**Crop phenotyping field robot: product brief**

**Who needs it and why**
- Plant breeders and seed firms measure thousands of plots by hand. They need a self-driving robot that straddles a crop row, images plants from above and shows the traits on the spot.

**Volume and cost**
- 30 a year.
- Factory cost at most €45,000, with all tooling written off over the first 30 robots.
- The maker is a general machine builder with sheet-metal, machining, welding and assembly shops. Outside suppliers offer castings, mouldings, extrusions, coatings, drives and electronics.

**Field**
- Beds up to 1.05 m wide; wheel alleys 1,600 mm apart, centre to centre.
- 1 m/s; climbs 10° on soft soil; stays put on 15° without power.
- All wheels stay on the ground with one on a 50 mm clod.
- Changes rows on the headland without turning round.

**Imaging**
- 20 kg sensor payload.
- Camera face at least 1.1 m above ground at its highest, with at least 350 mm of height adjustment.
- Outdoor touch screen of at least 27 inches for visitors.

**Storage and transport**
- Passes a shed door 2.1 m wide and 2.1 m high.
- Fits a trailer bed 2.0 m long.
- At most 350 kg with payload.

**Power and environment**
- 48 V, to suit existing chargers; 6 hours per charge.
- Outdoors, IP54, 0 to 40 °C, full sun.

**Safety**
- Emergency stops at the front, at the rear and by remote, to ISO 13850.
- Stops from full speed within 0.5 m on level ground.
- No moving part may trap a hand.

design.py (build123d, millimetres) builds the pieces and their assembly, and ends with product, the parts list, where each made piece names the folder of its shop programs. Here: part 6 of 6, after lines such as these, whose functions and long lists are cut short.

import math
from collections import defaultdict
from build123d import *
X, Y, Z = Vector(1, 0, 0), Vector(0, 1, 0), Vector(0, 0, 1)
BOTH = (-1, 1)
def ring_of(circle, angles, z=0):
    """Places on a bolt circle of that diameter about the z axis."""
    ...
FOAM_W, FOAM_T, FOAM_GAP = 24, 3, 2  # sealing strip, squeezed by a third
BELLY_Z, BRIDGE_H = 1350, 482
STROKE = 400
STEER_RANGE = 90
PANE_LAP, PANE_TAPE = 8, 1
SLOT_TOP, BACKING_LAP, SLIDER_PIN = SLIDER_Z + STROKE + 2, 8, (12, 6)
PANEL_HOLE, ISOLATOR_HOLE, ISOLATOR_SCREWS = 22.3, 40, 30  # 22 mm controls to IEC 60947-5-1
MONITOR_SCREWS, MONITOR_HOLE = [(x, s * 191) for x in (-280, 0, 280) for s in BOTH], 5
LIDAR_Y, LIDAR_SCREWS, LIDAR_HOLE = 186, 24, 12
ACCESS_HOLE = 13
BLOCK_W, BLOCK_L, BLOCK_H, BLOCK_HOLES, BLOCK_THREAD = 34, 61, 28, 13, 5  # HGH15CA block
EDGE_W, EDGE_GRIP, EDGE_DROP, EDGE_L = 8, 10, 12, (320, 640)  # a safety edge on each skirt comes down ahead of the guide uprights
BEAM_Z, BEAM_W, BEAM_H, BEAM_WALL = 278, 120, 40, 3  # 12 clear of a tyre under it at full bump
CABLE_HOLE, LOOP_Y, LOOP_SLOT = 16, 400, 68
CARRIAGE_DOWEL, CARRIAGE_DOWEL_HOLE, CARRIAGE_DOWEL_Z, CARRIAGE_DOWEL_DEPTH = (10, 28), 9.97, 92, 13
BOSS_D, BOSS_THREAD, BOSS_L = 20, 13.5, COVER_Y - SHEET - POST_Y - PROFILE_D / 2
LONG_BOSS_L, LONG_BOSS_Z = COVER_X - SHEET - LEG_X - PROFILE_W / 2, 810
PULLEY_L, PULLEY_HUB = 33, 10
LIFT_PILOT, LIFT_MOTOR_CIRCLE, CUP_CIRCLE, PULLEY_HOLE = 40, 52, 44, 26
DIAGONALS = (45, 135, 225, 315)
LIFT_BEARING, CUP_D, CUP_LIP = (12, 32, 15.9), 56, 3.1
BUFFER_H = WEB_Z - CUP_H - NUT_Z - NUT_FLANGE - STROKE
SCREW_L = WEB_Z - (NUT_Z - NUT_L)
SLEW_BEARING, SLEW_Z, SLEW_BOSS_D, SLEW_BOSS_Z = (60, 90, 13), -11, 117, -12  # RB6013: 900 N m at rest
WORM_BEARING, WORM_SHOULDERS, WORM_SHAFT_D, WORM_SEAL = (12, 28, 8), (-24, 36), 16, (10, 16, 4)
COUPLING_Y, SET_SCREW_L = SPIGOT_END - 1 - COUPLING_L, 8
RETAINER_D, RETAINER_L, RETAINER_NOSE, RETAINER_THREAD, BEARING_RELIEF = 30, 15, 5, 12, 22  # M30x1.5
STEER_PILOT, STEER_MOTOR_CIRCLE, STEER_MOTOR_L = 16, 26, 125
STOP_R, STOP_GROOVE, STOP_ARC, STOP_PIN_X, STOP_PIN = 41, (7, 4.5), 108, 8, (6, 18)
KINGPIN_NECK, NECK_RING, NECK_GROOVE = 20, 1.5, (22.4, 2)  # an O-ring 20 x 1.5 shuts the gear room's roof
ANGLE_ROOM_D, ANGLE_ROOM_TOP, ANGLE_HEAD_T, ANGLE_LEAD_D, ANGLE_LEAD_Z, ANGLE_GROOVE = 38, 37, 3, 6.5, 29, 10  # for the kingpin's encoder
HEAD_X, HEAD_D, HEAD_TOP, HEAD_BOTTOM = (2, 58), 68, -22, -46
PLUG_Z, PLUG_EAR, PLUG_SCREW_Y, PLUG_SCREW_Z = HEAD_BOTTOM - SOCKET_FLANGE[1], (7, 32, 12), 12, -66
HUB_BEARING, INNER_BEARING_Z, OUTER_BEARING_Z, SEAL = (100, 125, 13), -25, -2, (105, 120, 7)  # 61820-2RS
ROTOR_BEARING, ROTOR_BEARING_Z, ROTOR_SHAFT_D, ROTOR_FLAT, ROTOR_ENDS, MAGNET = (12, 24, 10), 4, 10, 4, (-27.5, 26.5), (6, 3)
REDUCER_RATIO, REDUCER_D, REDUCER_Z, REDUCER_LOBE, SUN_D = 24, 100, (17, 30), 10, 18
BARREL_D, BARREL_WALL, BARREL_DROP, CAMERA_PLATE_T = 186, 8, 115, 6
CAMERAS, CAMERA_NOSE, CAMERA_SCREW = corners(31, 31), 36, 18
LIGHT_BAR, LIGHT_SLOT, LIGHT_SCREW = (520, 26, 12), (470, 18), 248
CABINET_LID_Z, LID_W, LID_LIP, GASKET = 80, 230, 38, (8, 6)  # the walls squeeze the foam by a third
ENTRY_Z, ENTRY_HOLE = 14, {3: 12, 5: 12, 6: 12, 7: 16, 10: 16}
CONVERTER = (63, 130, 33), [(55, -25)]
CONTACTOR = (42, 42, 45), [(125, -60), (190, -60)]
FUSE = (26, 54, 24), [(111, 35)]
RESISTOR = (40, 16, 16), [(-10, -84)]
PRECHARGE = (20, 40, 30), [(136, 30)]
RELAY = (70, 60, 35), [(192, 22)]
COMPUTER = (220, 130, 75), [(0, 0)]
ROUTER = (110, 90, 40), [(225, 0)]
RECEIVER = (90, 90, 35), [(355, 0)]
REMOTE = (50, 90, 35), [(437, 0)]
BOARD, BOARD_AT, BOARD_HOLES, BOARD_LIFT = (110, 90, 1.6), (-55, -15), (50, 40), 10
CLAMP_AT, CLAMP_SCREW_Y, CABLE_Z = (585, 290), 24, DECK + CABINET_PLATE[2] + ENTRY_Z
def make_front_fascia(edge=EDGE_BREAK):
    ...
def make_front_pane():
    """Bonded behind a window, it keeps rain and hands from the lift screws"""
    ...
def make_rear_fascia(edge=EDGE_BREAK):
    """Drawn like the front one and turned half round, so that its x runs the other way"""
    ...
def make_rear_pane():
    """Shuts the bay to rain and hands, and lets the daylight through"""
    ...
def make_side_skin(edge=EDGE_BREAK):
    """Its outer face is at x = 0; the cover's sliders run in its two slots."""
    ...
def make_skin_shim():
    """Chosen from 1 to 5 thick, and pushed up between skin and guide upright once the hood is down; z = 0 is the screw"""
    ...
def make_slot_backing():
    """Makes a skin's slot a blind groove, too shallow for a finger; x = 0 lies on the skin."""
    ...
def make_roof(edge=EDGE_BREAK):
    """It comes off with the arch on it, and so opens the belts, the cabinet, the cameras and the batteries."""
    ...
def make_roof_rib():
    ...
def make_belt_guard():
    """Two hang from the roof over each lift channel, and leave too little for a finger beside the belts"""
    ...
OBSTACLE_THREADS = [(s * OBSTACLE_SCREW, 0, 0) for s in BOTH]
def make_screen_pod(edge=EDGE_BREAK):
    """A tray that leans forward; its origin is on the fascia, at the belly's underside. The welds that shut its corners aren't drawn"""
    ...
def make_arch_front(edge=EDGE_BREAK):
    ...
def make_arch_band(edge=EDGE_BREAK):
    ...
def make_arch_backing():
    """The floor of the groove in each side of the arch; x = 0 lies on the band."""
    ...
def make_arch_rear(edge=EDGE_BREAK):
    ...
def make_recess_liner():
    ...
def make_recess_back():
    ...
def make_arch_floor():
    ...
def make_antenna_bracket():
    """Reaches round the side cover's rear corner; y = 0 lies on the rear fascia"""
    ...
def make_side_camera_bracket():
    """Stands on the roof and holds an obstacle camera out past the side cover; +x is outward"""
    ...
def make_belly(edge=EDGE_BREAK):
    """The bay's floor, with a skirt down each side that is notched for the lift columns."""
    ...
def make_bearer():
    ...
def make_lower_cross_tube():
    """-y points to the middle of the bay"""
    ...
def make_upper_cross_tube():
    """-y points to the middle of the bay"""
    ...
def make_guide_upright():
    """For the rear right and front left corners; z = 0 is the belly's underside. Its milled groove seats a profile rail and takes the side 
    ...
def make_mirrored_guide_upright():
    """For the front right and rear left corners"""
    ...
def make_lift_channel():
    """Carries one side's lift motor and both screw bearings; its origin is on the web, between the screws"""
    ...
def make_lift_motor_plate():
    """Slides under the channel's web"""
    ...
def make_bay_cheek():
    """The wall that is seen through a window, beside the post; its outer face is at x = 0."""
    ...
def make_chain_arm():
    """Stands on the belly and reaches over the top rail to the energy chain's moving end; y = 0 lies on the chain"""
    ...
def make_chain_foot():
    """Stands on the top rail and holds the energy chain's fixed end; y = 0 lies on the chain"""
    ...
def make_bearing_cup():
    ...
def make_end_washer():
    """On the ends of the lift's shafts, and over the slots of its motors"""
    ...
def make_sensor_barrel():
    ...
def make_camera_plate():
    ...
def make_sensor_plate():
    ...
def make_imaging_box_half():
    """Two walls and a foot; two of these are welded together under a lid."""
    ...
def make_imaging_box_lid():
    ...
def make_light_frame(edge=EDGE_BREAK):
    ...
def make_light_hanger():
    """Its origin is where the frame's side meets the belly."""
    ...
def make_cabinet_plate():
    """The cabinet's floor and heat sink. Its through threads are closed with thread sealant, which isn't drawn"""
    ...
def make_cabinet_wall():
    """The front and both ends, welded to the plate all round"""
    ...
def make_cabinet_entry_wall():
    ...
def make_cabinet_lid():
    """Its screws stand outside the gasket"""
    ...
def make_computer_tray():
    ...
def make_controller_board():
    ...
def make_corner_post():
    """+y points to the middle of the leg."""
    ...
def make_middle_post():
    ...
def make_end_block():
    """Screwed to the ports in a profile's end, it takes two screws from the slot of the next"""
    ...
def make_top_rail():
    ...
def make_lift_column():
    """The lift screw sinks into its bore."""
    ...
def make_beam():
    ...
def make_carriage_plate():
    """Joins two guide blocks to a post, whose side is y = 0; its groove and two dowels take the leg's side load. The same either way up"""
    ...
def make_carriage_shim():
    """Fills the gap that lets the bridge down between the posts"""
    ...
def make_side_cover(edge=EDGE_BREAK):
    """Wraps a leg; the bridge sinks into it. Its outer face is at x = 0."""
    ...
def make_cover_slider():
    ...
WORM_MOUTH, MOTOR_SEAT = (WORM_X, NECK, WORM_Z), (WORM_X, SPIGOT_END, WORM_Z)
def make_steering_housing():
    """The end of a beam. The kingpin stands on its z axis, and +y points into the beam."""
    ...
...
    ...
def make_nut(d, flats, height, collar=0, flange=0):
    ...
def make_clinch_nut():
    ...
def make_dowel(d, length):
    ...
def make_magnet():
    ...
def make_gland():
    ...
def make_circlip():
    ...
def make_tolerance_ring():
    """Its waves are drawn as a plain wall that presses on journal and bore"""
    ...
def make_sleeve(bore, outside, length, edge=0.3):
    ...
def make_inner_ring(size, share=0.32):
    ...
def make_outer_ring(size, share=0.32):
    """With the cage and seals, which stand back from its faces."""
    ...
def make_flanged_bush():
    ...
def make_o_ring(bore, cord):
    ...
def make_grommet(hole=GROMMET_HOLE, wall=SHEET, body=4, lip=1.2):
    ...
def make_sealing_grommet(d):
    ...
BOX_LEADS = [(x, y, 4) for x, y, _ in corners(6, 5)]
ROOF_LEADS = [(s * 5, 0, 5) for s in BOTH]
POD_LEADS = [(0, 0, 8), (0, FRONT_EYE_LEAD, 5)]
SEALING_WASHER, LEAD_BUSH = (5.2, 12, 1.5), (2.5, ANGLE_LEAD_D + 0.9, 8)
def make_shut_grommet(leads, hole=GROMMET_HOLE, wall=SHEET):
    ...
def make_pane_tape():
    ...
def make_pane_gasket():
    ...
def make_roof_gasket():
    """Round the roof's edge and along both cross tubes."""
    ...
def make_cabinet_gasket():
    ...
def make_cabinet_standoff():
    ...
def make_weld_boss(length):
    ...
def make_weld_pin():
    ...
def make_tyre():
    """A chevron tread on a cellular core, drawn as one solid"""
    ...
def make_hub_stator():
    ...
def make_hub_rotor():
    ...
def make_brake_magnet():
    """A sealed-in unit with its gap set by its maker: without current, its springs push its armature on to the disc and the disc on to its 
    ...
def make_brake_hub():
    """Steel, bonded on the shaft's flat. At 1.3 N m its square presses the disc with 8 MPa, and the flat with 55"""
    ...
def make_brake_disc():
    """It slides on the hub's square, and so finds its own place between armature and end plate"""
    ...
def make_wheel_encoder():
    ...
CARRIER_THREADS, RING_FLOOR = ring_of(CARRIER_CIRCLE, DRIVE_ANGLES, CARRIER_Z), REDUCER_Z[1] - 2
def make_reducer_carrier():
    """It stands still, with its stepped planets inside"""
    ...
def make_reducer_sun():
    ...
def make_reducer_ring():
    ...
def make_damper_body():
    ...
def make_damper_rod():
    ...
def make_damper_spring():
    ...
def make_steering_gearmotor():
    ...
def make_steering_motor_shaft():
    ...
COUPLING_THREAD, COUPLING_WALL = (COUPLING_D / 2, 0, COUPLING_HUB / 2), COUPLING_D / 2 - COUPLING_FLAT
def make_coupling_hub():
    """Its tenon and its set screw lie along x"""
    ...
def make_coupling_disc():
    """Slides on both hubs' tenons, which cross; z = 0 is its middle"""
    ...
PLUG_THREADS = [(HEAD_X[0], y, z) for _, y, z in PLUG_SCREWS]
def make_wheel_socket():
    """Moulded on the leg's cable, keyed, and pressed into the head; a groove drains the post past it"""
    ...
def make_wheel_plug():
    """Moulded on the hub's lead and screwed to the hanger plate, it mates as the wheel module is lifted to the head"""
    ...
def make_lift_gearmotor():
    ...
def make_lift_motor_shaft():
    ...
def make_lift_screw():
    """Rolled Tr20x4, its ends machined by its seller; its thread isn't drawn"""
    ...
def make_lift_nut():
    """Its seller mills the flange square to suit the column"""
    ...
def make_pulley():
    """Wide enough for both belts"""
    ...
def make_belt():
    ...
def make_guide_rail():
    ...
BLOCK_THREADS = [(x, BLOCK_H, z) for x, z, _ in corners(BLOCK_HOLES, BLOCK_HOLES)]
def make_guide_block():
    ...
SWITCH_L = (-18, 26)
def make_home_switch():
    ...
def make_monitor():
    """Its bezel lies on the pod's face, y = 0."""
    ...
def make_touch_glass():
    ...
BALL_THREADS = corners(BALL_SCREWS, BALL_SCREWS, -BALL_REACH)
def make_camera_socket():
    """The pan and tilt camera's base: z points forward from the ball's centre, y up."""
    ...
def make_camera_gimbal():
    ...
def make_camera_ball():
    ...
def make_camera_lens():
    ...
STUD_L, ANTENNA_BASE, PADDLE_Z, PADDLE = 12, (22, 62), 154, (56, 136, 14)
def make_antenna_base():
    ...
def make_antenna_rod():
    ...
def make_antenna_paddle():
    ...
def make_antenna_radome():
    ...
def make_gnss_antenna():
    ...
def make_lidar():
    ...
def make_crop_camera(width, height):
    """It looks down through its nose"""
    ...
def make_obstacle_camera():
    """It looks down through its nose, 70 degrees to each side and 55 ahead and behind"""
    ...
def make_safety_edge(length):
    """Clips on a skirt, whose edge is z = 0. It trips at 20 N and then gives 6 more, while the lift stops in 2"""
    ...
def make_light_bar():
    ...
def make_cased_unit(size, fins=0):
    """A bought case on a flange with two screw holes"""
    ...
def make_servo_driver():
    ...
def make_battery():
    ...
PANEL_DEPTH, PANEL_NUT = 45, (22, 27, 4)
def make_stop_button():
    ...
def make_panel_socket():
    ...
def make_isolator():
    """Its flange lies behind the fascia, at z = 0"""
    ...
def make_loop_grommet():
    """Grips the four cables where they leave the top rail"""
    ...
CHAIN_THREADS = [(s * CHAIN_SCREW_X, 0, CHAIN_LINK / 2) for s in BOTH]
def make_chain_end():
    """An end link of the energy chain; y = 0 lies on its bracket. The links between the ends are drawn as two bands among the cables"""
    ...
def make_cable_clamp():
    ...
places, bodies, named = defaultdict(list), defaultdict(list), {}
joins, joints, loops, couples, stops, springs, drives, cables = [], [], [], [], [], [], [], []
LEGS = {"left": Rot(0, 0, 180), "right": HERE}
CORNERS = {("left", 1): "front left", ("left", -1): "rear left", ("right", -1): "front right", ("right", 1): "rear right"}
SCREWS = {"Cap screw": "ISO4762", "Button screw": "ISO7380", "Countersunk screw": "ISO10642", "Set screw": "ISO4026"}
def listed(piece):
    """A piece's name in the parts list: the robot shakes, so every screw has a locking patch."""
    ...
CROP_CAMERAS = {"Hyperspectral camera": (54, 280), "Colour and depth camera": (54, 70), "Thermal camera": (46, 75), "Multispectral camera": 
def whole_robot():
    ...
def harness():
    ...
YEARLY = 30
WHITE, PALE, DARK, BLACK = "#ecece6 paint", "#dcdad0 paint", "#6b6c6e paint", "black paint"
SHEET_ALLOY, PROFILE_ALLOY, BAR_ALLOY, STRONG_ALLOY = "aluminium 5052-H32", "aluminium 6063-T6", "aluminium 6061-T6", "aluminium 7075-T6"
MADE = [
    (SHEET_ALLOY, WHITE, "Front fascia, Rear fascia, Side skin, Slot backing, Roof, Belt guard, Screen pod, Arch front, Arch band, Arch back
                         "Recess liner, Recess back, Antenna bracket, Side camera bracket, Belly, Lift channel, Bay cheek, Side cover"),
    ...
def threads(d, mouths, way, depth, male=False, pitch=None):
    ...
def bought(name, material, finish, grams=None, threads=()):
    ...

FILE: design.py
def all_pieces():
    origin = [(0, 0, 0)]
    steel, alloy, stainless, plastic, rubber = "bearing steel 100Cr6", BAR_ALLOY, "stainless steel 304", "PA6-GF30", "rubber EPDM"
    pieces = {name: {"folder": name.lower().replace(" ", "_"), "material": material, "finish": finish} for material, finish, names in MADE for name in names.split(", ")}
    for name in places:
        kind, _, size = name.rpartition(" ")
        if kind in SCREWS:
            pieces[listed(name)] = {"bought": f"{SCREWS[kind]} {size}", "finish": "zinc steel"}
    for ring in ("inner ring", "outer ring"):
        pieces[f"Hub bearing {ring}"] = bought("sealed ball bearing 61820-2RS, 100 x 125 x 13", steel, "steel", 155)
        pieces[f"Rotor bearing {ring}"] = bought("double-row angular contact ball bearing 3901-2RS, 12 x 24 x 10", steel, "steel")
        pieces[f"Worm bearing {ring}"] = bought("angular contact ball bearing 7001 AC, 12 x 28 x 8", steel, "steel")
        pieces[f"Lift bearing {ring}"] = bought("double-row angular contact ball bearing 3201-2RS, 12 x 32 x 15.9", steel, "steel")
        pieces[f"Crossed roller bearing {ring}"] = bought("sealed crossed roller bearing RB6013, 60 x 90 x 13", steel, "steel", 150)
    pieces["Steering housing"]["threads"] = threads(RETAINER_D, [WORM_MOUTH], -Y, RETAINER_THREAD)
    pieces["Worm retainer"]["threads"] = threads(RETAINER_D, [(0, 0, RETAINER_NOSE)], Z, RETAINER_L - RETAINER_NOSE, True)
    reducer, brake = f"flat two-stage planetary reducer {REDUCER_RATIO}:1, 100 x 16, 60 N m", "spring-applied power-off brake 24 V 6 W, 1.3 N m, 56 x 14, with floating disc on a square steel hub"
    angle = "hollow-shaft absolute magnetic encoder 5 V, 20 x 38"
    hub_motor, damper = "frameless inner-rotor BLDC motor 48 V 280 W, 85 x 13, 1.4 N m rated and 4.5 peak", "coil-over damper 88 mm with end stops, spring 120 N/mm, free length 66"
    steering = "servo motor 48 V 100 W, 32 mm, planetary 33:1, with encoder, IP65"
    coupling, connector = "Oldham coupling 25 x 32, bores 8, 9 N m, 2 mm offset", "overmoulded nine-pole blind-mate connector 48 V 15 A, keyed, IP67"
    lift = "servo gearmotor 48 V 150 W, planetary 20:1, with 1.3 N m brake and multi-turn absolute encoder, IP65"
    screw, guide = "lead screw Tr20x4 with bronze flange nut", "profile rail HGR15 with two HGH15CA blocks"
    camera, aerial, monitor = "pan and tilt ball camera 24 V 15 W with motors and encoders", "paddle antenna for 4G and remote control", "30 inch outdoor touch monitor 24 V 60 W, IP65"
    stud = threads(12, origin, -Z, STUD_L, True)
    bush = threads(22, origin, -Z, 14, True)
    pieces.update({
        "Lock nut M4": {"bought": "ISO10511 M4"}, "Thin nut M8": {"bought": "ISO4035 M8x1"}, "Thin nut M12": {"bought": "ISO4035 M12x1"},
        "Clinch nut": {"bought": "CLINCH M5"}, "Dowel 5x12": {"bought": "ISO2338 5x12"}, "O-ring": {"bought": "ORING 68x2"}, "Neck O-ring": {"bought": "ORING 20x1.5"},
        "Cable gland": {"bought": "GLAND M12"}, "Encoder magnet": {"bought": "MAGNET 6x3"},
        "Stop pin": bought("hardened dowel pin ISO 8734 6 x 18", steel, "steel"),
        "Carriage dowel": bought("hardened pull-out dowel pin ISO 8735 10 x 28", steel, "steel"),
        "Flange lock nut M6": bought("lock nut with flange ISO 7043 M6", "bolt steel 23MnB4", "zinc steel", threads=threads(6, origin, Z, 8)),
        **{f"Shoulder screw 8x{length}": bought(f"shoulder screw ISO 7379 8 x {length}, M6", stainless, "steel", threads=threads(6, [(0, 0, -length)], -Z, SHOULDER_THREAD, True)) for length in (60, 80)},
        "Panel nut": bought("panel nut M22x1", "brass C360", "nickel", threads=threads(22, origin, Z, PANEL_NUT[2])),
        "Worm wheel": bought("throated worm wheel to GB/T 10085, module 2, 29 teeth, one start right-handed, centres 40, CuSn12Ni, bored 42", "phosphor bronze", "bronze"),
        "Tolerance ring": bought("tolerance ring 40 x 42 x 16, slipping at 100 N m", "stainless spring steel 301", "steel", 8),
        "Circlip": {**bought("circlip DIN 471 40 x 1.75", "spring steel", "blackened steel"), "flexible": True},
        "Pivot bush": bought("flanged polymer plain bearing 8 x 10 x 10", "acetal (POM)", "dark grey plastic"),
        "Slot plate": bought("fastening plate for slot 8 with spring ball, 16 x 13 x 5, hole 6.6", "steel C45", "zinc steel"),
        "Sealing washer": bought("stainless washer M5 with bonded EPDM seal, 5.2 x 12 x 1.5", stainless, "steel"),
        "Grease nipple": bought("flush grease nipple DIN 3405 M6", stainless, "steel", threads=threads(6, origin, -Z, NIPPLE_THREAD, True)),
        "Worm seal": bought("lip seal 10 x 16 x 4", "rubber NBR", "black rubber"),
        "Coupling hub": bought(coupling, alloy, "aluminium", threads=threads(5, [COUPLING_THREAD], -X, COUPLING_WALL)),
        "Coupling disc": bought(coupling, "acetal (POM)", "black plastic"),
        "Wheel socket": bought(connector, "TPU", "black rubber", 12), "Wheel plug": bought(connector, plastic, "black plastic", 18, threads(4, PLUG_THREADS, X, PLUG_EAR[0])),
        "Beam plug": bought("blind grommet for a 13 mm hole", rubber, "black rubber"),
        "Drain plug": bought("splash-proof drain grommet for a 13 mm hole", rubber, "black rubber"),
        "Roof grommet": bought("slit IP66 grommet for two 5 mm cables in a 32 mm hole", rubber, "black rubber"),
        "Pod grommet": bought("slit IP66 grommet for an 8 mm and a 5 mm cable in a 32 mm hole", rubber, "black rubber"),
        "Pane tape": bought(f"double-sided acrylic foam tape {PANE_LAP} x {PANE_TAPE}", "foam", "#ecece6 plastic", 5),
        "Camera grommet": bought("slit IP66 grommet for four 4 mm cables in a 32 mm hole", rubber, "black rubber"),
        "Blind grommet": bought("blind grommet for a 32 mm hole", rubber, "black rubber"),
        "Beam grommet": bought("thin-wall cable grommet for a 16 mm hole", rubber, "black rubber"),
        "Lead bush": bought("slit sealing bush for a 2.5 mm cable in a 6.5 mm hole", "rubber NBR", "black rubber"),
        "Loop grommet": bought("slit four-way cable grommet for a 16 x 68 slot", rubber, "black rubber"),
        **{f"Sealing grommet {d}": bought(f"slit push-in IP66 grommet with strain relief for a {d} mm cable", rubber, "black rubber") for d in ENTRY_HOLE},
        "Cabinet gasket": bought("self-adhesive closed-cell EPDM foam strip 8 x 6", "foam", "black rubber", 20),
        **{piece: bought(f"self-adhesive closed-cell EPDM foam strip {FOAM_W} x {FOAM_T}, white", "foam", "#ecece6 plastic", grams) for piece, grams in (("Roof gasket", 80), ("Pane gasket", 20))},
        "Cabinet standoff": bought(f"hexagon standoff M5 x {CABINET_LID_Z}, male and female", stainless, "steel", threads=threads(5, origin, -Z, STUD_L, True) + threads(5, [(0, 0, CABINET_LID_Z)], -Z, STUD_L)),
        "Shaft seal": bought("double-lip shaft seal 105 x 120 x 7", "rubber NBR", "black rubber"),
        "Board spacer": bought(f"spacer sleeve 3.2 x 6 x {BOARD_LIFT}", "brass C360", "nickel"),
        "Lift buffer": bought("buffer ring 21 x 31 x 10", rubber, "black rubber"),
        **{piece: bought(f"weld boss M6, {BOSS_D} x {length:g}", alloy, WHITE, threads=threads(6, [(0, 0, length)], -Z, BOSS_THREAD)) for piece, length in (("Weld boss", BOSS_L), ("Long weld boss", LONG_BOSS_L))},
        "Weld pin": bought(f"weld pin {SLIDER_PIN[0]} x {SLIDER_PIN[1]}", alloy, "aluminium"),
        "Tyre": bought("solid tyre 250 x 76 with a cellular core, six drive lugs and chevron tread", rubber, "black rubber", 1400),
        "Hub motor stator": bought(hub_motor, "electrical steel M400-50A", "copper", 350),
        "Hub motor rotor": bought(hub_motor, "mild steel S235", "steel", 60),
        "Brake magnet": bought(brake, "mild steel S235", "zinc steel", 200), "Brake disc": bought(brake, "phenolic laminate", "dark grey plastic", 10),
        "Brake hub": bought(brake, "steel C45", "steel", 11),
        "Reducer carrier": bought(reducer, "alloy steel 42CrMo4", "steel", 320, threads(4, CARRIER_THREADS, Z, 10.5)),
        "Reducer sun": bought(reducer, "alloy steel 42CrMo4", "steel", 15), "Reducer ring": bought(reducer, "alloy steel 42CrMo4", "steel", 340),
        "Wheel encoder": bought("on-axis absolute magnetic encoder 5 V, RS-485, immune to stray fields", plastic, "black plastic", 3),
        "Kingpin encoder": bought(angle, plastic, "black plastic", 6), "Kingpin encoder ring": bought(angle, plastic, "dark grey plastic", 6),
        "Energy chain end": bought("energy chain 15 x 30 inside, bend radius 75, 750 long, with end links", plastic, "black plastic", 130, threads(4, CHAIN_THREADS, Y, 6)),
        "Damper body": bought(damper, alloy, "aluminium", 70), "Damper rod": bought(damper, stainless, "steel", 60), "Damper spring": bought(damper, "spring steel", "steel", 90),
        "Steering gearmotor": bought(steering, stainless, "steel", 480, threads(3, ring_of(STEER_MOTOR_CIRCLE, DIAGONALS), Z, 6)),
        "Steering motor shaft": bought(steering, stainless, "steel", 15),
        "Lift gearmotor": bought(lift, alloy, BLACK, 1900, threads(5, ring_of(LIFT_MOTOR_CIRCLE, DIAGONALS), -Z, 10)),
        "Lift motor shaft": bought(lift, "steel C45", "steel", 70, threads(5, [(0, 0, PULLEY_L - 0.3)], -Z, 12)),
        "Lift screw": bought(screw, "steel C45", "steel", 950, threads(5, [(0, 0, PULLEY_L - 0.3)], -Z, 12) + threads(5, [(0, 0, -SCREW_L)], Z, 12)),
        "Lift nut": bought(screw, "phosphor bronze", "bronze", 130),
        "Pulley": bought("timing pulley HTD 5M, 24 teeth, D bore 12", alloy, "aluminium", 70),
        "Timing belt": bought("timing belt HTD 820-5M-9", "rubber CR", "black rubber", 30),
        "Guide rail": bought(guide, "hardened shaft steel", "steel", 900),
        "Guide block": bought(guide, "hardened shaft steel", "steel", 180, threads(4, BLOCK_THREADS, -Y, BLOCK_THREAD)),
        "Home switch": bought("inductive home switch M8 24 V, 4 mm on all metals", stainless, "steel", 15, threads(8, [(0, 0, SWITCH_L[1])], -Z, SWITCH_L[1] - SWITCH_L[0], True, 1)),
        "Monitor": bought(monitor, alloy, "#8d9096 paint", 5000, threads(4, [(x, 0, z) for x, z in MONITOR_SCREWS], -Y, 6.5)),
        "Touch glass": bought(monitor, "glass", "#16336e plastic", 1200),
        "Camera socket": bought(camera, "ASA", "black plastic", 900, threads(5, BALL_THREADS, Z, 12)), "Camera gimbal": bought(camera, alloy, "aluminium", 150),
        "Camera ball": bought(camera, "ASA", "#f2f2ee plastic", 600), "Camera lens": bought(camera, "glass", "#10160f plastic", 120),
        "Antenna base": bought(aerial, alloy, BLACK, 60, stud), "Antenna rod": bought(aerial, stainless, "steel", 25),
        "Antenna paddle": bought(aerial, "ASA", "black plastic", 60), "Antenna radome": bought(aerial, "ASA", "#8d9096 plastic", 8),
        "GNSS antenna": bought("RTK GNSS antenna", "ASA", "#f2f2ee plastic", 250, stud),
        "Lidar scanner": bought("360 degree mapping lidar 24 V 6 W", alloy, BLACK, 260, threads(4, [(s * LIDAR_SCREWS, 0, 0) for s in BOTH], Z, 8)),
        **{piece: bought(f"{piece.lower()} 24 V {watts} W", alloy, BLACK, grams, threads(4, [(s * CAMERA_SCREW, -s * CAMERA_SCREW, 0) for s in BOTH], Z, 8))
           for piece, (watts, grams) in zip(CROP_CAMERAS, ((8, 1200), (4, 250), (3, 200), (6, 250)))},
        "Obstacle camera": bought("time-of-flight obstacle camera 24 V 6 W, 140 x 110 degrees, 5 m in daylight, IP67", alloy, BLACK, 130, threads(4, OBSTACLE_THREADS, Z, 8)),
        **{piece: bought(f"clip-on pressure-sensitive safety edge to ISO 13856-2, 8 x 22 x {length}, 8.2 kilohm, IP65", rubber, "#ecece6 plastic")
           for piece, length in zip(("Short safety edge", "Long safety edge"), EDGE_L)},
        "Light bar": bought("LED light bar 24 V 10 W", alloy, "#d8dcdc plastic", 220, threads(4, [(s * LIGHT_SCREW, 0, 0) for s in BOTH], Z, 8)),
        "Servo driver": bought("two-axis servo driver 48 V 2 x 20 A, CAN, with brake outputs and a looped release input", alloy, BLACK, 400),
        "DC converter": bought("DC converter 48 V to 24 V 360 W", alloy, "aluminium", 400),
        "Contactor": bought("DC contactor 60 A, coil 24 V, with mirror contact", plastic, "black plastic", 150),
        "Precharge resistor": bought("aluminium-housed pulse resistor 10 ohm 25 W", alloy, "aluminium", 20),
        "Precharge relay": bought("force-guided relay 60 V 6 A, coil 24 V, with mirror contact", plastic, "black plastic", 40),
        "Safety relay": bought("safety relay 24 V 3 W, four two-channel inputs, a safety edge input, two outputs and feedback loop", plastic, "yellow plastic", 180),
        "Remote stop receiver": bought("two-channel wireless emergency stop receiver 24 V 2 W, IP65", plastic, "yellow plastic", 180),
        "Main fuse": bought("fuse holder with 40 A 58 V fuse", plastic, "black plastic", 50),
        "Computer": bought("fanless edge computer 24 V 60 W, IP65", alloy, BLACK, 1600),
        "Router": bought("4G router and remote control receiver 24 V 6 W, IP65", alloy, DARK, 300),
        "RTK receiver": bought("two-antenna RTK receiver 24 V 3 W, IP65", alloy, DARK, 200),
        "Battery pack": bought("LiFePO4 battery pack 48 V 42 Ah with BMS, fuse and thermistor, IP67", alloy, "#2b3f66 paint", 16800),
        "Emergency stop button": bought("emergency stop button 22 mm, two NC contacts, sealed front and back to IP67", plastic, "red plastic", 50, bush),
        "Charge socket": bought("keyed charge socket 58 V 15 A with cap, IP67", plastic, "black plastic", 40, bush),
        "Brake release socket": bought("keyed two-pole socket 24 V 5 A with cap, IP67", plastic, "black plastic", 40, bush),
        "Battery isolator": bought("battery isolator switch 100 A, IP67", plastic, "red plastic", 180, threads(5, [(s * ISOLATOR_SCREWS, 0, 0) for s in BOTH], -Z, 12)),
        "Cable clamp": bought("four-way cable clamp", plastic, "black plastic", 35, threads(5, [(0, s * CLAMP_SCREW_Y, 0) for s in BOTH], Z, 12)),
    })
    return pieces


def all_wheels(axis, value):
    return {f"{corner} {axis}": value for corner in CORNERS.values()}


def lowered(by):
    return {f"{side} lift": -by for side in LEGS}


def copies(piece, part):
    return [at * part for at in places[piece]]


if __name__ == "__main__":
    order = whole_robot()
    assembly = Compound(children=[
        *copies("Front fascia", make_front_fascia()),  # Front fascia
        *copies("Rear fascia", make_rear_fascia()),  # Rear fascia
        *copies("Rear pane", make_rear_pane()),  # Rear pane
        *copies("Front pane", make_front_pane()),  # Front pane
        *copies("Side skin", make_side_skin()),  # Side skin
        *copies("Slot backing", make_slot_backing()),  # Slot backing
        *copies("Roof", make_roof()),  # Roof
        *copies("Belt guard", make_belt_guard()),  # Belt guard
        *copies("Screen pod", make_screen_pod()),  # Screen pod
        *copies("Arch front", make_arch_front()),  # Arch front
        *copies("Arch band", make_arch_band()),  # Arch band
        *copies("Arch backing", make_arch_backing()),  # Arch backing
        *copies("Arch rear", make_arch_rear()),  # Arch rear
        *copies("Arch floor", make_arch_floor()),  # Arch floor
        *copies("Recess liner", make_recess_liner()),  # Recess liner
        *copies("Recess back", make_recess_back()),  # Recess back
        *copies("Antenna bracket", make_antenna_bracket()),  # Antenna bracket
        *copies("Side camera bracket", make_side_camera_bracket()),  # Side camera bracket
        *copies("Belly", make_belly()),  # Belly
        *copies("Lift channel", make_lift_channel()),  # Lift channel
        *copies("Bay cheek", make_bay_cheek()),  # Bay cheek
        *copies("Side cover", make_side_cover()),  # Side cover
        *copies("Imaging box half", make_imaging_box_half()),  # Imaging box half
        *copies("Imaging box lid", make_imaging_box_lid()),  # Imaging box lid
        *copies("Sensor plate", make_sensor_plate()),  # Sensor plate
        *copies("Camera plate", make_camera_plate()),  # Camera plate
        *copies("Light frame", make_light_frame()),  # Light frame
        *copies("Light hanger", make_light_hanger()),  # Light hanger
        *copies("Cabinet lid", make_cabinet_lid()),  # Cabinet lid
        *copies("Cabinet plate", make_cabinet_plate()),  # Cabinet plate
        *copies("Cabinet wall", make_cabinet_wall()),  # Cabinet wall
        *copies("Cabinet entry wall", make_cabinet_entry_wall()),  # Cabinet entry wall
        *copies("Computer tray", make_computer_tray()),  # Computer tray
        *copies("Chain arm", make_chain_arm()),  # Chain arm
        *copies("Chain foot", make_chain_foot()),  # Chain foot
        *copies("Carriage shim", make_carriage_shim()),  # Carriage shim
        *copies("Spigot shim", make_spigot_shim()),  # Spigot shim
        *copies("Skin shim", make_skin_shim()),  # Skin shim
        *copies("Roof rib", make_roof_rib()),  # Roof rib
        *copies("Beam", make_beam()),  # Beam
        *copies("Corner post", make_corner_post()),  # Corner post
        *copies("Middle post", make_middle_post()),  # Middle post
        *copies("Top rail", make_top_rail()),  # Top rail
        *copies("End block", make_end_block()),  # End block
        *copies("Lift column", make_lift_column()),  # Lift column
        *copies("Bearer", make_bearer()),  # Bearer
        *copies("Lower cross tube", make_lower_cross_tube()),  # Lower cross tube
        *copies("Upper cross tube", make_upper_cross_tube()),  # Upper cross tube
        *copies("Guide upright", make_guide_upright()),  # Guide upright
        *copies("Mirrored guide upright", make_mirrored_guide_upright()),  # Mirrored guide upright
        *copies("Steering housing", make_steering_housing()),  # Steering housing
        *copies("Steering head", make_steering_head()),  # Steering head

        *copies("Hanger plate", make_hanger_plate()),  # Hanger plate
        *copies("Mirrored hanger plate", make_mirrored_hanger_plate()),  # Mirrored hanger plate
        *copies("Sensor barrel", make_sensor_barrel()),  # Sensor barrel
        *copies("Bearing cup", make_bearing_cup()),  # Bearing cup
        *copies("Carriage plate", make_carriage_plate()),  # Carriage plate
        *copies("Lift motor plate", make_lift_motor_plate()),  # Lift motor plate
        *copies("Motor plate", make_motor_plate()),  # Motor plate
        *copies("Clamp ring", make_clamp_ring()),  # Clamp ring
        *copies("Pivot lug", make_pivot_lug()),  # Pivot lug
        *copies("Upright", make_upright()),  # Upright
        *copies("Motor shield", make_motor_shield()),  # Motor shield
        *copies("Axle spacer", make_axle_spacer()),  # Axle spacer
        *copies("Hub cover", make_hub_cover()),  # Hub cover
        *copies("Rim", make_rim()),  # Rim
        *copies("Rim flange", make_rim_flange()),  # Rim flange
        *copies("Wishbone", make_wishbone()),  # Wishbone
        *copies("Kingpin", make_kingpin()),  # Kingpin
        *copies("Stub axle", make_stub_axle()),  # Stub axle
        *copies("Rotor shaft", make_rotor_shaft()),  # Rotor shaft
        *copies("Worm", make_worm()),  # Worm
        *copies("Worm retainer", make_worm_retainer()),  # Worm retainer
        *copies("Worm wheel", make_worm_wheel()),  # Worm wheel
        *copies("End washer", make_end_washer()),  # End washer
        *copies("Cover slider", make_cover_slider()),  # Cover slider
        *copies("Controller board", make_controller_board()),  # Controller board
        *copies("Cap screw M6x20", make_cap_screw(6, 20)),  # Cap screw M6x20, nylon patch
        *copies("Cap screw M6x25", make_cap_screw(6, 25)),  # Cap screw M6x25, nylon patch
        *copies("Cap screw M5x16", make_cap_screw(5, 16)),  # Cap screw M5x16, nylon patch
        *copies("Cap screw M5x40", make_cap_screw(5, 40)),  # Cap screw M5x40, nylon patch
        *copies("Button screw M6x20", make_button_screw(6, 20)),  # Button screw M6x20, nylon patch
        *copies("Countersunk screw M4x16", make_countersunk_screw(4, 16)),  # Countersunk screw M4x16, nylon patch
        *copies("Countersunk screw M3x16", make_countersunk_screw(3, 16)),  # Countersunk screw M3x16, nylon patch
        *copies("Cap screw M4x20", make_cap_screw(4, 20)),  # Cap screw M4x20, nylon patch
        *copies("Cap screw M6x30", make_cap_screw(6, 30)),  # Cap screw M6x30, nylon patch
        *copies("Cap screw M8x30", make_cap_screw(8, 30)),  # Cap screw M8x30, nylon patch
        *copies("Countersunk screw M3x20", make_countersunk_screw(3, 20)),  # Countersunk screw M3x20, nylon patch
        *copies("Countersunk screw M4x12", make_countersunk_screw(4, 12)),  # Countersunk screw M4x12, nylon patch
        *copies("Countersunk screw M5x20", make_countersunk_screw(5, 20)),  # Countersunk screw M5x20, nylon patch
        *copies("Cap screw M6x40", make_cap_screw(6, 40)),  # Cap screw M6x40, nylon patch
        *copies("Button screw M5x12", make_button_screw(5, 12)),  # Button screw M5x12, nylon patch
        *copies("Cap screw M4x16", make_cap_screw(4, 16)),  # Cap screw M4x16, nylon patch
        *copies("Cap screw M6x16", make_cap_screw(6, 16)),  # Cap screw M6x16, nylon patch
        *copies("Button screw M4x12", make_button_screw(4, 12)),  # Button screw M4x12, nylon patch
        *copies("Button screw M4x16", make_button_screw(4, 16)),  # Button screw M4x16, nylon patch
        *copies("Button screw M5x16", make_button_screw(5, 16)),  # Button screw M5x16, nylon patch
        *copies("Button screw M4x8", make_button_screw(4, 8)),  # Button screw M4x8, nylon patch
        *copies("Cap screw M3x16", make_cap_screw(3, 16)),  # Cap screw M3x16, nylon patch
        *copies("Set screw M5x8", make_set_screw(5, SET_SCREW_L)),  # Set screw M5x8, nylon patch
        *copies("Slot plate", make_slot_plate()),  # Slot plate
        *copies("Sealing washer", make_sleeve(*SEALING_WASHER, 0.2)),  # Sealing washer
        *copies("Grease nipple", make_grease_nipple()),  # Grease nipple
        *copies("Hub bearing inner ring", make_inner_ring(HUB_BEARING)),  # Hub bearing inner ring
        *copies("Rotor bearing inner ring", make_inner_ring(ROTOR_BEARING)),  # Rotor bearing inner ring
        *copies("Worm bearing inner ring", make_inner_ring(WORM_BEARING)),  # Worm bearing inner ring
        *copies("Lift bearing inner ring", make_inner_ring(LIFT_BEARING)),  # Lift bearing inner ring
        *copies("Crossed roller bearing inner ring", make_inner_ring(SLEW_BEARING, 0.45)),  # Crossed roller bearing inner ring
        *copies("Hub bearing outer ring", make_outer_ring(HUB_BEARING)),  # Hub bearing outer ring
        *copies("Rotor bearing outer ring", make_outer_ring(ROTOR_BEARING)),  # Rotor bearing outer ring
        *copies("Worm bearing outer ring", make_outer_ring(WORM_BEARING)),  # Worm bearing outer ring
        *copies("Lift bearing outer ring", make_outer_ring(LIFT_BEARING)),  # Lift bearing outer ring
        *copies("Crossed roller bearing outer ring", make_outer_ring(SLEW_BEARING, 0.45)),  # Crossed roller bearing outer ring
        *copies("Lock nut M4", make_nut(4, 7, 3.2, 1.8)),  # Lock nut M4
        *copies("Thin nut M8", make_nut(8, 13, 4)),  # Thin nut M8
        *copies("Thin nut M12", make_nut(12, 18, 6)),  # Thin nut M12
        *copies("Clinch nut", make_clinch_nut()),  # Clinch nut
        *copies("Dowel 5x12", make_dowel(5, 12)),  # Dowel 5x12
        *copies("O-ring", make_o_ring(HEAD_D, 2)),  # O-ring
        *copies("Neck O-ring", make_o_ring(KINGPIN_NECK, NECK_RING)),  # Neck O-ring
        *copies("Stop pin", make_dowel(*STOP_PIN)),  # Stop pin
        *copies("Carriage dowel", make_dowel(*CARRIAGE_DOWEL)),  # Carriage dowel
        *copies("Weld pin", make_weld_pin()),  # Weld pin
        *copies("Flange lock nut M6", make_nut(6, 10, 6, 2, 14)),  # Flange lock nut M6
        *copies("Shoulder screw 8x60", make_shoulder_screw(60)),  # Shoulder screw 8x60
        *copies("Shoulder screw 8x80", make_shoulder_screw(80)),  # Shoulder screw 8x80
        *copies("Panel nut", make_nut(*PANEL_NUT)),  # Panel nut
        *copies("Tolerance ring", make_tolerance_ring()),  # Tolerance ring
        *copies("Circlip", make_circlip()),  # Circlip
        *copies("Pivot bush", make_flanged_bush()),  # Pivot bush
        *copies("Roof grommet", make_shut_grommet(ROOF_LEADS)),  # Roof grommet
        *copies("Pod grommet", make_shut_grommet(POD_LEADS)),  # Pod grommet
        *copies("Beam plug", make_shut_grommet([], ACCESS_HOLE, BEAM_WALL)),  # Beam plug
        *copies("Drain plug", make_shut_grommet([(0, 0, 2)], ACCESS_HOLE, BEAM_WALL)),  # Drain plug
        *copies("Camera grommet", make_shut_grommet(BOX_LEADS)),  # Camera grommet
        *copies("Blind grommet", make_shut_grommet([])),  # Blind grommet
        *copies("Beam grommet", make_grommet(CABLE_HOLE, BEAM_WALL, 1, 0.8)),  # Beam grommet
        *copies("Lead bush", make_sleeve(*LEAD_BUSH)),  # Lead bush
        *copies("Loop grommet", make_loop_grommet()),  # Loop grommet
        *copies("Sealing grommet 3", make_sealing_grommet(3)),  # Sealing grommet 3
        *copies("Sealing grommet 5", make_sealing_grommet(5)),  # Sealing grommet 5
        *copies("Sealing grommet 6", make_sealing_grommet(6)),  # Sealing grommet 6
        *copies("Sealing grommet 7", make_sealing_grommet(7)),  # Sealing grommet 7
        *copies("Sealing grommet 10", make_sealing_grommet(10)),  # Sealing grommet 10
        *copies("Cabinet gasket", make_cabinet_gasket()),  # Cabinet gasket
        *copies("Roof gasket", make_roof_gasket()),  # Roof gasket
        *copies("Pane gasket", make_pane_gasket()),  # Pane gasket
        *copies("Pane tape", make_pane_tape()),  # Pane tape
        *copies("Cabinet standoff", make_cabinet_standoff()),  # Cabinet standoff
        *copies("Shaft seal", make_sleeve(*SEAL)),  # Shaft seal
        *copies("Worm seal", make_sleeve(*WORM_SEAL)),  # Worm seal
        *copies("Board spacer", make_sleeve(3.2, 6, BOARD_LIFT)),  # Board spacer
        *copies("Lift buffer", make_sleeve(21, 31, BUFFER_H)),  # Lift buffer
        *copies("Weld boss", make_weld_boss(BOSS_L)),  # Weld boss
        *copies("Long weld boss", make_weld_boss(LONG_BOSS_L)),  # Long weld boss
        *copies("Tyre", make_tyre()),  # Tyre
        *copies("Hub motor stator", make_hub_stator()),  # Hub motor stator
        *copies("Hub motor rotor", make_hub_rotor()),  # Hub motor rotor
        *copies("Brake magnet", make_brake_magnet()),  # Brake magnet
        *copies("Brake disc", make_brake_disc()),  # Brake disc
        *copies("Brake hub", make_brake_hub()),  # Brake hub
        *copies("Reducer carrier", make_reducer_carrier()),  # Reducer carrier
        *copies("Reducer sun", make_reducer_sun()),  # Reducer sun
        *copies("Reducer ring", make_reducer_ring()),  # Reducer ring
        *copies("Wheel encoder", make_wheel_encoder()),  # Wheel encoder
        *copies("Encoder magnet", make_magnet()),  # Encoder magnet
        *copies("Kingpin encoder", make_sleeve(KINGPIN_NECK + 0.6, ANGLE_ROOM_D - 0.1, ANGLE_HEAD_T, 0.2)),  # Kingpin encoder
        *copies("Kingpin encoder ring", make_sleeve(KINGPIN_NECK + 0.1, ANGLE_ROOM_D - 2, 2)),  # Kingpin encoder ring
        *copies("Cable gland", make_gland()),  # Cable gland
        *copies("Damper body", make_damper_body()),  # Damper body
        *copies("Damper rod", make_damper_rod()),  # Damper rod
        *copies("Damper spring", make_damper_spring()),  # Damper spring
        *copies("Steering gearmotor", make_steering_gearmotor()),  # Steering gearmotor
        *copies("Steering motor shaft", make_steering_motor_shaft()),  # Steering motor shaft
        *copies("Coupling hub", make_coupling_hub()),  # Coupling hub
        *copies("Coupling disc", make_coupling_disc()),  # Coupling disc
        *copies("Wheel socket", make_wheel_socket()),  # Wheel socket
        *copies("Wheel plug", make_wheel_plug()),  # Wheel plug
        *copies("Lift gearmotor", make_lift_gearmotor()),  # Lift gearmotor
        *copies("Lift motor shaft", make_lift_motor_shaft()),  # Lift motor shaft
        *copies("Lift screw", make_lift_screw()),  # Lift screw
        *copies("Lift nut", make_lift_nut()),  # Lift nut
        *copies("Pulley", make_pulley()),  # Pulley
        *copies("Timing belt", make_belt()),  # Timing belt
        *copies("Guide rail", make_guide_rail()),  # Guide rail
        *copies("Guide block", make_guide_block()),  # Guide block
        *copies("Home switch", make_home_switch()),  # Home switch
        *copies("Monitor", make_monitor()),  # Monitor
        *copies("Touch glass", make_touch_glass()),  # Touch glass
        *copies("Camera socket", make_camera_socket()),  # Camera socket
        *copies("Camera gimbal", make_camera_gimbal()),  # Camera gimbal
        *copies("Camera ball", make_camera_ball()),  # Camera ball
        *copies("Camera lens", make_camera_lens()),  # Camera lens
        *copies("Antenna base", make_antenna_base()),  # Antenna base
        *copies("Antenna rod", make_antenna_rod()),  # Antenna rod
        *copies("Antenna paddle", make_antenna_paddle()),  # Antenna paddle
        *copies("Antenna radome", make_antenna_radome()),  # Antenna radome
        *copies("GNSS antenna", make_gnss_antenna()),  # GNSS antenna
        *copies("Lidar scanner", make_lidar()),  # Lidar scanner
        *copies("Hyperspectral camera", make_crop_camera(*CROP_CAMERAS["Hyperspectral camera"])),  # Hyperspectral camera
        *copies("Colour and depth camera", make_crop_camera(*CROP_CAMERAS["Colour and depth camera"])),  # Colour and depth camera
        *copies("Thermal camera", make_crop_camera(*CROP_CAMERAS["Thermal camera"])),  # Thermal camera
        *copies("Multispectral camera", make_crop_camera(*CROP_CAMERAS["Multispectral camera"])),  # Multispectral camera
        *copies("Obstacle camera", make_obstacle_camera()),  # Obstacle camera
        *copies("Short safety edge", make_safety_edge(EDGE_L[0])),  # Short safety edge
        *copies("Long safety edge", make_safety_edge(EDGE_L[1])),  # Long safety edge
        *copies("Light bar", make_light_bar()),  # Light bar
        *copies("Servo driver", make_servo_driver()),  # Servo driver
        *copies("DC converter", make_cased_unit(CONVERTER[0], 5)),  # DC converter
        *copies("Contactor", make_cased_unit(CONTACTOR[0])),  # Contactor
        *copies("Main fuse", make_cased_unit(FUSE[0])),  # Main fuse
        *copies("Precharge resistor", make_cased_unit(RESISTOR[0])),  # Precharge resistor
        *copies("Precharge relay", make_cased_unit(PRECHARGE[0])),  # Precharge relay
        *copies("Safety relay", make_cased_unit(RELAY[0])),  # Safety relay
        *copies("Computer", make_cased_unit(COMPUTER[0], 18)),  # Computer
        *copies("Router", make_cased_unit(ROUTER[0])),  # Router
        *copies("RTK receiver", make_cased_unit(RECEIVER[0])),  # RTK receiver
        *copies("Remote stop receiver", make_cased_unit(REMOTE[0])),  # Remote stop receiver
        *copies("Battery pack", make_battery()),  # Battery pack
        *copies("Emergency stop button", make_stop_button()),  # Emergency stop button
        *copies("Charge socket", make_panel_socket()),  # Charge socket
        *copies("Brake release socket", make_panel_socket()),  # Brake release socket
        *copies("Battery isolator", make_isolator()),  # Battery isolator
        *copies("Cable clamp", make_cable_clamp()),  # Cable clamp
        *copies("Energy chain end", make_chain_end()),  # Energy chain end
    ])

    product = {
        "name": "crop phenotyping field robot",
        "yearly": YEARLY,
        "pieces": all_pieces(),
        "bodies": dict(bodies), "joins": joins, "joints": joints, "loops": loops, "couples": couples, "stops": stops, "springs": springs,
        "drives": drives, "cables": harness(), "order": order,
        "rolls": {"along": [0, -1, 0], "wheels": [[f"{corner} wheel", named[corner, "tyre"]] for corner in CORNERS.values()]},
        "tools": [{"on": named["camera plate"], "at": [0, 0, BELLY_Z - BARREL_DROP], "payload_kg": 20}],
        "spec": {"grams": 240000,
                 "volts": 48, "watts": 577, "run_hours": 6, "ip": 54, "use": "outdoor"},
        "show": [{"move": {"roll": 500, "camera pan": 22}, "seconds": 1.2},
                 {"move": {**lowered(STROKE), "camera pan": 0, "camera tilt": 12}, "seconds": 1.2},
                 {"move": {"roll": 1000}, "seconds": 1},
                 {"move": {**lowered(0), "camera tilt": -15}, "seconds": 1},
                 {"move": all_wheels("steering", STEER_RANGE), "seconds": 0.9},
                 {"move": {**all_wheels("steering", 0), "camera tilt": 0}, "seconds": 0.9}],
    }
